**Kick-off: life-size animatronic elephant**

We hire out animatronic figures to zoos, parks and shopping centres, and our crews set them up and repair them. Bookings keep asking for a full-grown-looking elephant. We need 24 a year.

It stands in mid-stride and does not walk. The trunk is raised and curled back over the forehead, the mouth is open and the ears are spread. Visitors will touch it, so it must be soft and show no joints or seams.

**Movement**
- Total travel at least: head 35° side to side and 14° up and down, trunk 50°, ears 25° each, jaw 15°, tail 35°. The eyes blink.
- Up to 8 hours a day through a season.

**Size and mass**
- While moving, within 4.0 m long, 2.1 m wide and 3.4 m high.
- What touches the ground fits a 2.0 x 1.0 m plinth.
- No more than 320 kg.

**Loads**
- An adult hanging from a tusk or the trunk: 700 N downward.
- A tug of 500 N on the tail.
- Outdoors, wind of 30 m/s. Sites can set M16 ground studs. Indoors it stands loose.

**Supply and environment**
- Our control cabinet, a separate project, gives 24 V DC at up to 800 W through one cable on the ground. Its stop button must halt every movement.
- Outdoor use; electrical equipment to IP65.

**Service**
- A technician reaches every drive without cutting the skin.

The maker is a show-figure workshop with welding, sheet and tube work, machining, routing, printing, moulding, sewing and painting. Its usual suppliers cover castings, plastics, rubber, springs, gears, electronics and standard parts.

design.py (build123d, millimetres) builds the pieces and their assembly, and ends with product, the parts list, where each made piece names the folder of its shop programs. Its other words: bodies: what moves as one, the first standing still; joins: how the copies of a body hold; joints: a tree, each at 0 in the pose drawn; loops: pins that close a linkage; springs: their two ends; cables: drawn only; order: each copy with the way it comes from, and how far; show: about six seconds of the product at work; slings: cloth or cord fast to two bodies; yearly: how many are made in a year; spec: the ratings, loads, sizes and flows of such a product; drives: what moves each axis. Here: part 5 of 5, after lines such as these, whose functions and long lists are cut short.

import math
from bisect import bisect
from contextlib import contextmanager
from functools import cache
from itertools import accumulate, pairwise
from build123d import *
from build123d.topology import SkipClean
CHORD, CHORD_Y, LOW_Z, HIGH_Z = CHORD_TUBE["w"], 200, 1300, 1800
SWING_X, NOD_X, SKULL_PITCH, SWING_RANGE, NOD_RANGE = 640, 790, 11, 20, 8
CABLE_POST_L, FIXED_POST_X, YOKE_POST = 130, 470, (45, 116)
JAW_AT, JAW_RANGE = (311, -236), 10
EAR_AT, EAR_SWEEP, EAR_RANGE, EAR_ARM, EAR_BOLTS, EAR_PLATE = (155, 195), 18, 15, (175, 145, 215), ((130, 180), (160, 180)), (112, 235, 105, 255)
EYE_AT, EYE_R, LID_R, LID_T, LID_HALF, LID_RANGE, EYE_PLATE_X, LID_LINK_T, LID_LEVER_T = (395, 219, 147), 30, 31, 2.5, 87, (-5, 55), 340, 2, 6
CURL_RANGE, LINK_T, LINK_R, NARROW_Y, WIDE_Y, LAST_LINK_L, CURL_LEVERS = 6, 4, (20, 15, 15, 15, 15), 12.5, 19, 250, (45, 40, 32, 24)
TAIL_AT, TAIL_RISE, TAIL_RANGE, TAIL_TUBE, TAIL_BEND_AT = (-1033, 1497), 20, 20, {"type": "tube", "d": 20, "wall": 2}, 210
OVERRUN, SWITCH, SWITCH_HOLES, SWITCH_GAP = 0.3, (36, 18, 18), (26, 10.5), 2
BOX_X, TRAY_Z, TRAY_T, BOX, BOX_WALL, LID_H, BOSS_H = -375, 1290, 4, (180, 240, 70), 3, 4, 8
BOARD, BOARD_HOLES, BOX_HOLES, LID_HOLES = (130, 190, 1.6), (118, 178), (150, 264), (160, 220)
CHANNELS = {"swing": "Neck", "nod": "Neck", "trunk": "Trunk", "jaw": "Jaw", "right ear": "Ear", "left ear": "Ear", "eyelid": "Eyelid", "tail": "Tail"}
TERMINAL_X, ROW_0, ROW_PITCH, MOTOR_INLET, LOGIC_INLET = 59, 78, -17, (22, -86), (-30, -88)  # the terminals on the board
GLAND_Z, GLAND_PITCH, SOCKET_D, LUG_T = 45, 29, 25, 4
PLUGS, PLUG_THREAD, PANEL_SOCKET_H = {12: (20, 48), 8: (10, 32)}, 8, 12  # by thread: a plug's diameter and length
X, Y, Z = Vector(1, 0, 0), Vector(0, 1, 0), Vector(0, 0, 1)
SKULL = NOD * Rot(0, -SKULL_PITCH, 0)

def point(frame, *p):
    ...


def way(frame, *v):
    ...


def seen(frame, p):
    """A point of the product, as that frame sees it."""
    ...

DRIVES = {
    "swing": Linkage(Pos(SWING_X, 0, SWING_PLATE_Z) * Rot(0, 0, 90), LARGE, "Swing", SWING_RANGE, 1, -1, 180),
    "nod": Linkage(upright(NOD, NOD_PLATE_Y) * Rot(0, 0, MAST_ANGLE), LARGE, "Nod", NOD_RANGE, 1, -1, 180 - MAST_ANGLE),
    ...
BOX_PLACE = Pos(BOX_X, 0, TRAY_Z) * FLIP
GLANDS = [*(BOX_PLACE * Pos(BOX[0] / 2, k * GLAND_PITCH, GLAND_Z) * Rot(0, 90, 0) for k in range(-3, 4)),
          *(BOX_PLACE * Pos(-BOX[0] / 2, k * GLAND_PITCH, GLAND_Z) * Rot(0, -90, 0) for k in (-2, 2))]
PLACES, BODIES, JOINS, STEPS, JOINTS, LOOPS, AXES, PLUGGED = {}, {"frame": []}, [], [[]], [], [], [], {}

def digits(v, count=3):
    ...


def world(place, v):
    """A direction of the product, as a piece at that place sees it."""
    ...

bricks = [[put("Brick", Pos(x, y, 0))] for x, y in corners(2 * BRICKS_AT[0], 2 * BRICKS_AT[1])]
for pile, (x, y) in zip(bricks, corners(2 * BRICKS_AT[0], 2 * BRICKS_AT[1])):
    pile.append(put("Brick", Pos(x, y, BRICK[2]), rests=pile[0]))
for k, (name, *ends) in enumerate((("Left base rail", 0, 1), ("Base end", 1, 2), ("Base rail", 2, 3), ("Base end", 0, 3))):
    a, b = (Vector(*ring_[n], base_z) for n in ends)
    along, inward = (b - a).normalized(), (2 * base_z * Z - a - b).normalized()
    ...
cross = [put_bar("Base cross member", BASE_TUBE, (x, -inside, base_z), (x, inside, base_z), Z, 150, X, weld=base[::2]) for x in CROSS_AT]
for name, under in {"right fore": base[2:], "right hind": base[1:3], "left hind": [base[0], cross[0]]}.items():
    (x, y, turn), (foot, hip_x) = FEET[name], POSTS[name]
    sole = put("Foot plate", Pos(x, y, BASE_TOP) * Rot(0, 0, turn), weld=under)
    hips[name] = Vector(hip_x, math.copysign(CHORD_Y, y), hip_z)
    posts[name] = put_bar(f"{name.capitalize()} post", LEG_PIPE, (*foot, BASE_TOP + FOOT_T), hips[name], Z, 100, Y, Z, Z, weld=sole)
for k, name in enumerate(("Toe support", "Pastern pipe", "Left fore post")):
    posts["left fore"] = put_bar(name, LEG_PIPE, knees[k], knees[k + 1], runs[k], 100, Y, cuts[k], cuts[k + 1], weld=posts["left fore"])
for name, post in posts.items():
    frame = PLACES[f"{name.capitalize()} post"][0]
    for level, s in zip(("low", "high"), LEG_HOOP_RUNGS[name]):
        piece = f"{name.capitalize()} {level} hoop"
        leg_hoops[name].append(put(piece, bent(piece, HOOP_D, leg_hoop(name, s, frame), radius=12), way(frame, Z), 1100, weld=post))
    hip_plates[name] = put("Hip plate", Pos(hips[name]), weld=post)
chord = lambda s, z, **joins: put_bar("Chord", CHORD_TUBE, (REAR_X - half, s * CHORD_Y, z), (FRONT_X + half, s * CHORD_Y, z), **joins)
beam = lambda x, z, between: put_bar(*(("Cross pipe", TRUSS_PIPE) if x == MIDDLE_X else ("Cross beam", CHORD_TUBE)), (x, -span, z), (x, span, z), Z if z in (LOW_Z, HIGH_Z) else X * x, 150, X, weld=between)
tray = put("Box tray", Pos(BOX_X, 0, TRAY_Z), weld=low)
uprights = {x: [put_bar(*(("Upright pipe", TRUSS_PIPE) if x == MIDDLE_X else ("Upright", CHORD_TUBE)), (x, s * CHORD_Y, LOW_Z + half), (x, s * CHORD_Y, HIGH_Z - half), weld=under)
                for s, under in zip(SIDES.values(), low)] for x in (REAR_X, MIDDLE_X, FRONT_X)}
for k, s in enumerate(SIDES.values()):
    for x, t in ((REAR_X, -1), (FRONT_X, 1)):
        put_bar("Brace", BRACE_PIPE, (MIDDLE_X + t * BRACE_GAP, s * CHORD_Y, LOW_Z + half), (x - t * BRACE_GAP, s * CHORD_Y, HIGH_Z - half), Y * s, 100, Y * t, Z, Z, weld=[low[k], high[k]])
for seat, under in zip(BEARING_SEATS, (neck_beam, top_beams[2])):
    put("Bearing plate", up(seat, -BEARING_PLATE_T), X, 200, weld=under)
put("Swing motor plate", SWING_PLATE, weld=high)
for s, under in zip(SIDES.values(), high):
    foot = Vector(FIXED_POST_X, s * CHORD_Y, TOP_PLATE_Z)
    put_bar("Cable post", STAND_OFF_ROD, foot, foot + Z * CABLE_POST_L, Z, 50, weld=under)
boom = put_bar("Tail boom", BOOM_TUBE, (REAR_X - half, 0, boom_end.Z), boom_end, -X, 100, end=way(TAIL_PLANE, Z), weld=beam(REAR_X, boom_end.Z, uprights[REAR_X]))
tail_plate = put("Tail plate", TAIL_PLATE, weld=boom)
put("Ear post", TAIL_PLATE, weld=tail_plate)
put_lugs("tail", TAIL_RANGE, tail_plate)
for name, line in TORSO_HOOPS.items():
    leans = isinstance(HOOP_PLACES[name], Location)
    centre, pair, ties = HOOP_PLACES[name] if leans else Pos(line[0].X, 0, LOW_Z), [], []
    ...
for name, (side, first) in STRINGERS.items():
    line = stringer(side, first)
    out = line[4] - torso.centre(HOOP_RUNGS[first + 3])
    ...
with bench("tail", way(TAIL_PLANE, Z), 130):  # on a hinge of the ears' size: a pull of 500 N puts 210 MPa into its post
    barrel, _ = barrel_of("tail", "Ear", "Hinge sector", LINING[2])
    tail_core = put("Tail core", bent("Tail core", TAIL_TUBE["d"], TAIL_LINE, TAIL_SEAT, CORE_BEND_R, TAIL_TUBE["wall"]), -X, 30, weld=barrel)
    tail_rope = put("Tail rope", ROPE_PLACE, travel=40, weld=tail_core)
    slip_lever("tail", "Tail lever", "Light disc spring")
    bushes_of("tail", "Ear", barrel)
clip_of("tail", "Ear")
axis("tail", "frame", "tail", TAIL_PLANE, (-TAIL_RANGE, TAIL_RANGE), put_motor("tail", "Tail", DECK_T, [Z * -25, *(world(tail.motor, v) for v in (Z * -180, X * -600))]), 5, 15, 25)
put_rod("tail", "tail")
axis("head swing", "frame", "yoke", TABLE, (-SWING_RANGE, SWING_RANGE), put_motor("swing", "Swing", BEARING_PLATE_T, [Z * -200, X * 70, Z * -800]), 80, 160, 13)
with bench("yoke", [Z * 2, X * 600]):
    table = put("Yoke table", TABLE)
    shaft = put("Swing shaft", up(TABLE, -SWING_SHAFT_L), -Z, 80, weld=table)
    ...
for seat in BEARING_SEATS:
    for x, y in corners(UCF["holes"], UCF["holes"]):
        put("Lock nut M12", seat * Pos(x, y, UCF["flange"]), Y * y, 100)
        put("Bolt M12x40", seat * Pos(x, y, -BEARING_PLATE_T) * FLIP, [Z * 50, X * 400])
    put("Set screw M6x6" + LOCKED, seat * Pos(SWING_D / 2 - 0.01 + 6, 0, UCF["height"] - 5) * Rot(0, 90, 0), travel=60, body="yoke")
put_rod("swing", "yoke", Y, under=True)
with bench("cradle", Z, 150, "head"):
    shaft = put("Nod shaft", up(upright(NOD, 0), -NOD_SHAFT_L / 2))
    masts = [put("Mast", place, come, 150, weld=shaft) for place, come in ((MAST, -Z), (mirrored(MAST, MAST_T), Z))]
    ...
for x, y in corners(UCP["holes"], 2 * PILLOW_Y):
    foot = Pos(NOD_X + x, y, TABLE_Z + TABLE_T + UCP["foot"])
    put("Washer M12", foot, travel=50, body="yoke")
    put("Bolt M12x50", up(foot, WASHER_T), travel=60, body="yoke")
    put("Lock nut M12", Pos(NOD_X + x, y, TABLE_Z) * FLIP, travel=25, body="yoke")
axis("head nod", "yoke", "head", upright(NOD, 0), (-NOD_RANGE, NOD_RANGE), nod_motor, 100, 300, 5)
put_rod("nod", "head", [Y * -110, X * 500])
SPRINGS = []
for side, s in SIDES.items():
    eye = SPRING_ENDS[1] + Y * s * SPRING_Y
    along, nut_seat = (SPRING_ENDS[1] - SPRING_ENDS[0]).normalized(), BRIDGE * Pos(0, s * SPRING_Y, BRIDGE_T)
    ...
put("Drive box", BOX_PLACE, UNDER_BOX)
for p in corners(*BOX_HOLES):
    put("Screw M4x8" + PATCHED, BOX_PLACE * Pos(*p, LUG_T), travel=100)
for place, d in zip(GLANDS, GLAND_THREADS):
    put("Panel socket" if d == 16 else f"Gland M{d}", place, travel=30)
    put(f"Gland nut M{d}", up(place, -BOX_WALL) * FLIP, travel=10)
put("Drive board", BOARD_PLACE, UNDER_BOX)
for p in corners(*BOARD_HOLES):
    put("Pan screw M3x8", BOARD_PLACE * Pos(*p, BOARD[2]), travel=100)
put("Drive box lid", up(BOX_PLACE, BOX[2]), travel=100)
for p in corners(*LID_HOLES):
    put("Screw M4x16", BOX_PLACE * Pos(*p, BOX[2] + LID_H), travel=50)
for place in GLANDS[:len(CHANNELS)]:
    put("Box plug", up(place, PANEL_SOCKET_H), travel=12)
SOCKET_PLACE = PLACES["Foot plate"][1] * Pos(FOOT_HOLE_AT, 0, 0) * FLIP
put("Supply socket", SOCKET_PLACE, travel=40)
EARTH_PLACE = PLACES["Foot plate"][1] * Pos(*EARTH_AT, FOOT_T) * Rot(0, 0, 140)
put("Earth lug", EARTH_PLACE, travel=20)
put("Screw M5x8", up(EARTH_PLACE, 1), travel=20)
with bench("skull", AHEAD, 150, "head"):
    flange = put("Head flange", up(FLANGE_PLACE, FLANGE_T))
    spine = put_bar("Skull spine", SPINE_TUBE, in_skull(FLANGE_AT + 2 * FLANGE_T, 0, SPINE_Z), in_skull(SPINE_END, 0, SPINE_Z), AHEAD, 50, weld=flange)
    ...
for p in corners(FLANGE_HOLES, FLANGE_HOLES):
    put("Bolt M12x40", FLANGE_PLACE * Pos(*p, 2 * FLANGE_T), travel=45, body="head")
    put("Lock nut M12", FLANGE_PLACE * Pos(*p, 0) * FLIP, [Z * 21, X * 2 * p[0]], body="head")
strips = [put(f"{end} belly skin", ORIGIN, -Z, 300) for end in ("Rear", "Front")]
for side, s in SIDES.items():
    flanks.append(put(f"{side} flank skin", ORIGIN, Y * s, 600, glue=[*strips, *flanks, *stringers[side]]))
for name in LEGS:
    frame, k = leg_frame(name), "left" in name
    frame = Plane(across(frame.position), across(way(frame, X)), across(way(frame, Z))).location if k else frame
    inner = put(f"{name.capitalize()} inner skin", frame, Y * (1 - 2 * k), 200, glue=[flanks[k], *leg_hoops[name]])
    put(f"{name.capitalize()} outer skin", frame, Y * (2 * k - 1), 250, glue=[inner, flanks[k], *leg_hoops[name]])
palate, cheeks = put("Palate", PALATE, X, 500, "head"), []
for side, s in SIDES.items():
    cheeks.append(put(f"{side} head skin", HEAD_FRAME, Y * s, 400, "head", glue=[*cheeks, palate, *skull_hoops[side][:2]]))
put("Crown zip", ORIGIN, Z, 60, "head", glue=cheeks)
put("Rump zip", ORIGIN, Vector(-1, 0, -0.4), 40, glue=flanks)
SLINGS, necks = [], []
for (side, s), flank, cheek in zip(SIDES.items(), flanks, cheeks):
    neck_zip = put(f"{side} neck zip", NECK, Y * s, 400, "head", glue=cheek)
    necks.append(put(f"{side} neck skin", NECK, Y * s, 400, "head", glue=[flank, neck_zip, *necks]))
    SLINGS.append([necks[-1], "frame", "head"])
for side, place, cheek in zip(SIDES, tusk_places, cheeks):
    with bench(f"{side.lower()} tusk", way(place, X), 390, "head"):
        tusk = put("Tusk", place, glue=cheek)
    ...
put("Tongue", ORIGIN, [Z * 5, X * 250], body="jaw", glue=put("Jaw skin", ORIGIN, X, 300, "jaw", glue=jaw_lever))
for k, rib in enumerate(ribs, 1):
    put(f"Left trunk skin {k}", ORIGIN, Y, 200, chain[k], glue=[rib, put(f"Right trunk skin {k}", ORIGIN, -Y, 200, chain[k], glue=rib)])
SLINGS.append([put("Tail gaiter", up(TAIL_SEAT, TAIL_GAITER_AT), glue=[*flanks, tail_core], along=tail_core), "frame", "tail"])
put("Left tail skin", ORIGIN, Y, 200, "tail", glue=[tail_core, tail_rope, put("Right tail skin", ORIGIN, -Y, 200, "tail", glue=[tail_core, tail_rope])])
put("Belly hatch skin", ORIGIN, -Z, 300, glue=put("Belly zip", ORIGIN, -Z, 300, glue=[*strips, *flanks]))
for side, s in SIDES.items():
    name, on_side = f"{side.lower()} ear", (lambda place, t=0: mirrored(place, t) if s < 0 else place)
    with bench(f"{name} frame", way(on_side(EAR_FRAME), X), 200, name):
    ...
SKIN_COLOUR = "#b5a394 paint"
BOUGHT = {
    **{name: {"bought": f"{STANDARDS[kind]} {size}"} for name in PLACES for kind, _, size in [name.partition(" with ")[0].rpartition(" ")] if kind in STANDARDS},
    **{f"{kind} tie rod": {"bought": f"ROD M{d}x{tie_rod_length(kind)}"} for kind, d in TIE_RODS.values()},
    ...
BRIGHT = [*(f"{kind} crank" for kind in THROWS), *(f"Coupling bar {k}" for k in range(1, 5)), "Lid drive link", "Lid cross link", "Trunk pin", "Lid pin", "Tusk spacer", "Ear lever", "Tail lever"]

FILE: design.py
LOADED = ["Swing shaft", "Nod shaft", "Yoke table", "Yoke gusset", "Nod motor plate", "Mast", "Spring bar", "Tail plate", "Tail core", "Small post", "Jaw lever", "Tusk core",
          "Tusk beam", "Tusk gusset", "Tusk socket", "Right nose plate", "Trunk sector", *(f"Trunk plate {k}" for k in range(1, 4)),
          "Ear deck", "Ear post", "Ear arm", "Ear plate", "Ear rim", *(f"Ear rib {k}" for k in range(1, 4))]
MATERIALS = {
    **{name: ("structural steel S355", "black paint") for name in LOADED},
    **{name: ("mild steel S235", "zinc steel") for name in BRIGHT},
    **dict.fromkeys(("Swing crank", "Nod lever", "Trunk lever"), ("structural steel S355", "zinc steel")),
    **{name: ("foam", SKIN_COLOUR) for name in PLACES if "skin" in name},
    "Tail gaiter": ("fabric", SKIN_COLOUR),
    **dict.fromkeys(("Tongue", "Palate"), ("foam", "#c8343a paint")),
    "Tusk": ("PVC", "#efe9da plastic"), "Eyeball": ("resin", "#3b2412 paint"), "Eyelid": ("resin", SKIN_COLOUR),
    "Balance spring": ("spring steel", "zinc steel"), "Drive board": ("FR4", "green")}


def made(name):
    material, finish = MATERIALS.get(name, ("mild steel S235", "black paint"))
    return {"folder": name.lower().replace(" ", "_").replace("-", "_"), "material": material, "finish": finish}


# Supply, from the control box (a cabinet of its own, left out) through the socket under the right hind foot:
#   motor rail 24 V from an 800 W, 33 A supply, through a 25 A breaker and the contactor that the latching stop button drops; 4 mm2 cores; 30 A fuse and TVS on the board
#   logic rail 24 V, 0.5 A from the same supply ahead of the contactor, through a 1 A fuse at the supply's terminal; 5 V is made on the board; one core brings the infrared trigger
#   the earth core ends at a screw of its own on the foot plate
# Each gearmotor has a fuse, a low-side MOSFET, a flyback diode and a shunt with its amplifier, and each home switch an input; one five-core cable (2 x 1.5, 3 x 0.34 mm2) serves both.
# The controller starts each motor softly, holds it to the current that gives its joint's peak torque, and stops it if that lasts a second. These currents add up to 23.5 A:
#   swing F11, Q1, J11, J21, 7.6 A; nod F12, Q2, J12, J22, 5.9 A; trunk F13, Q3, J13, J23, 1.8 A; jaw F14, Q4, J14, J24, 2.2 A
#   right ear F15, Q5, J15, J25, 2.2 A; left ear F16, Q6, J16, J26, 2.2 A; eyelids F17, Q7, J17, J27, 0.24 A; tail F18, Q8, J18, J28, 1.4 A
# Each cable has a keyed plug at the drive box and at the motor's terminal box, into which the switch is plugged too. The worms hold the pose, and the gears' friction the eyelids: there are no brakes.
# Cable ties hold the cables to braces and posts, and the sockets' leads end in plugs on the board; neither is drawn
def cable(d, points):
    """points: (body, place); it runs smoothly through them."""
    line = [Vector(p) for _, p in points]
    ways = [((b - a).normalized() + (c - b).normalized()).normalized() for a, b, c in zip([2 * line[0] - line[1], *line], line, [*line[1:], 2 * line[-1] - line[-2]])]
    return {"d": d, "finish": "black rubber", "through": [[body, digits(p, 1), digits(v)] for (body, _), p, v in zip(points, line, ways)]}


def on(body, points, frame=Location()):
    return [(body, point(frame, *p)) for p in points]


def into_plug(body, name, d):
    return on(body, [(0, 0, PLUGS[d][1] + z) for z in (d + 4, 0)], PLUGGED[name, d])


def cores(d, gland, *points):
    """In the box, from a gland over the board to a terminal."""
    mouth, inward = seen(BOX_PLACE, point(GLANDS[gland], 0, 0, -8)), world(BOX_PLACE, -way(GLANDS[gland], Z))
    return cable(d, on("frame", [mouth, mouth + inward * 6, *(Vector(p) + Z * (BOX_WALL + BOSS_H + BOARD[2]) for p in points)], BOX_PLACE))


def to_plug(d, gland, x, y, level):
    back = (seen(BOX_PLACE, GLANDS[gland].position) - Vector(x, y, GLAND_Z)).normalized()
    return cores(d, gland, Vector(x, y, level) + back * 10, (x, y, 21), (x, y, 9))


def to_inlet(d, x, y, level):
    return cores(d, 8, (x, y + 16, level), (x, y - 20, 24), (x, y - 17, 8), (x, y - 2, 4))


def from_box(gland):
    first = PANEL_SOCKET_H + PLUGS[12][1]
    return on("frame", [(0, 0, z) for z in ((first, first + 16) if gland < len(CHANNELS) else (-8, 24, 50))], GLANDS[gland])


def up_brace(gland, side, lane):
    """Under the cross pipe, and up the inside of a front brace in one of four lanes."""
    y, step = GLANDS[gland].position.Y, 10 * lane
    return from_box(gland) + on("frame", [(-150, y, 1250), (-30 + step, side * 160, 1360 - step), (60 + step, side * 178, 1455 - step), (240 + step, side * 178, 1600 - step)])


def to_head(gland, side, lane, points):
    """A loop between two posts lets the yoke swing; from there it enters the head beside the nod axis."""
    step, post = 10 * lane, 11
    frame = [(390 + step, side * 166, 1730), (420 + step, side * 166, 1850), (FIXED_POST_X, side * (CHORD_Y - post), 1945 - step), (575, side * 248, 2005 - step)]
    yoke = [(SWING_X + YOKE_POST[0], side * (YOKE_POST[1] + post), 2005 - step)]
    return up_brace(gland, side, lane) + on("frame", frame) + on("yoke", yoke) + on("head", [(25, side * 165, 35 - step), *points], SKULL)


RUNS = {
    "left ear": to_head(0, 1, 0, [(130, 178, 42), (215, 172, 47), (257, 158, 50)]),
    "trunk": to_head(1, 1, 1, [(130, 150, 32), (265, 138, 28), (345, 108, 48)]),
    "jaw": to_head(2, 1, 2, [(35, 150, -50), (14, 118, -126)]),
    "nod": up_brace(3, 1, -1) + on("frame", [(378, 166, 1730), (408, 166, 1850), (FIXED_POST_X - 11, CHORD_Y, 1920), (468, 208, 1985), (520, 215, 2030), (585, 175, 2035)]) + on("yoke", [(570, 100, 2010)]),
    "swing": up_brace(4, -1, 2)[:-1] + on("frame", [(195, -150, 1560), (240, -20, 1615), (255, 62, 1680)]),
    "right ear": to_head(5, -1, 1, [(130, -178, 42), (205, -172, 47), (243, -158, 50)]),
    "eyelid": to_head(6, -1, 0, [(70, -150, 80), (95, -135, 150), (140, -85, 166)]),
    "tail": from_box(7) + on("frame", [(-640, 58, 1290), (-830, 20, 1365), (-950, -60, 1360)])}
# Where each switch's lead turns round the edge of its plate and toward its plug, as the motor sees it
LEAD_TURNS = {"left ear": [(95, -9, 5), (97, -35, -45), (92, -20, -90), (90, 60, -92)], "right ear": [(97, 18, 6), (112, 60, -20), (100, 90, -48)],
              "trunk": [(109, -14, 5), (112, -70, -25), (92, -85, -52)], "jaw": [(-120, 4, 11), (-123, 1, -10), (-40, 60, -50), (55, 95, -64)],
              "nod": [(-58, 96, 20), (-110, 45, -3), (-70, 65, -60), (120, 105, -84)], "swing": [(135, 40, 10), (165, 100, -30), (172, 104, -68)],
              "eyelid": [(-3, -75, 5), (-6, -76, -13), (-4, -50, -120), (-1, -28, -146)], "tail": [(108, -10, 5), (112, -65, -25), (85, -82, -52)]}
CABLES = [cable(12.5, on("frame", [point(SOCKET_PLACE, 0, 0, -18), (-797, -312, 285), (-848, -352, 370), (-895, -325, 470), (-905, -262, 700), (-880, -250, 1000), (-882, -222, 1120), (-868, -150, 1190),
                                 (-790, -85, 1232), (-600, -58, 1245)]) + from_box(8)[::-1])]
CABLES += [to_inlet(3.2, *MOTOR_INLET, 42), to_inlet(2, *LOGIC_INLET, 34),
           cable(3, [*on("frame", [(0, 0, -18), (0, 0, -22)], SOCKET_PLACE), *on("frame", [(36, -28, 34), (44, -6, 18), (32, 0, 4), (16, 0, 2.6)], EARTH_PLACE)])]
for name, run in RUNS.items():
    gland, row = list(RUNS).index(name), ROW_0 + ROW_PITCH * list(CHANNELS).index(name)
    CABLES += [to_plug(2.2, gland, TERMINAL_X, row, 32), to_plug(1.3, gland, -TERMINAL_X, row, 36)]
    body, switch = run[-1][0], DRIVES[name].switch
    lead = on(body, [(SWITCH[0] + x, 0, 9) for x in (0, 10)], switch) + on(body, LEAD_TURNS[name], DRIVES[name].motor)
    CABLES += [cable(8, run + into_plug(body, name, 12)), cable(4, lead + into_plug(body, name, 8))]


SHOW_ENDS = {"head swing": SWING_RANGE, "head nod": NOD_RANGE, "trunk curl": CURL_RANGE, "jaw": -JAW_RANGE, "left ear": EAR_RANGE, "right ear": -EAR_RANGE, "tail": -TAIL_RANGE}
product = {
    "name": "Life-size animatronic elephant for outdoor display",
    "yearly": 24,
    "pieces": {name: BOUGHT.get(name) or made(name) for name in PLACES},
    "bodies": BODIES,
    "joins": JOINS,
    "joints": JOINTS,
    "loops": LOOPS,
    "drives": AXES,
    "springs": SPRINGS,
    "slings": SLINGS,
    "cables": CABLES,
    "order": STEPS[0],
    "show": [{"move": {name: -end for name, end in SHOW_ENDS.items()}, "seconds": 1.6},
             {"move": {"eyelids": LID_RANGE[1]}, "seconds": 0.5},
             {"move": {**SHOW_ENDS, "eyelids": LID_RANGE[0]}, "seconds": 3.2},
             {"move": dict.fromkeys([*SHOW_ENDS, "eyelids"], 0), "seconds": 1.6}],
    # IP65 is the rating of the motors and drive box; the body only sheds rain and drains
    "spec": {"grams": 250000, "volts": 24, "watts": 800, "ip": 65, "use": "outdoor"}}
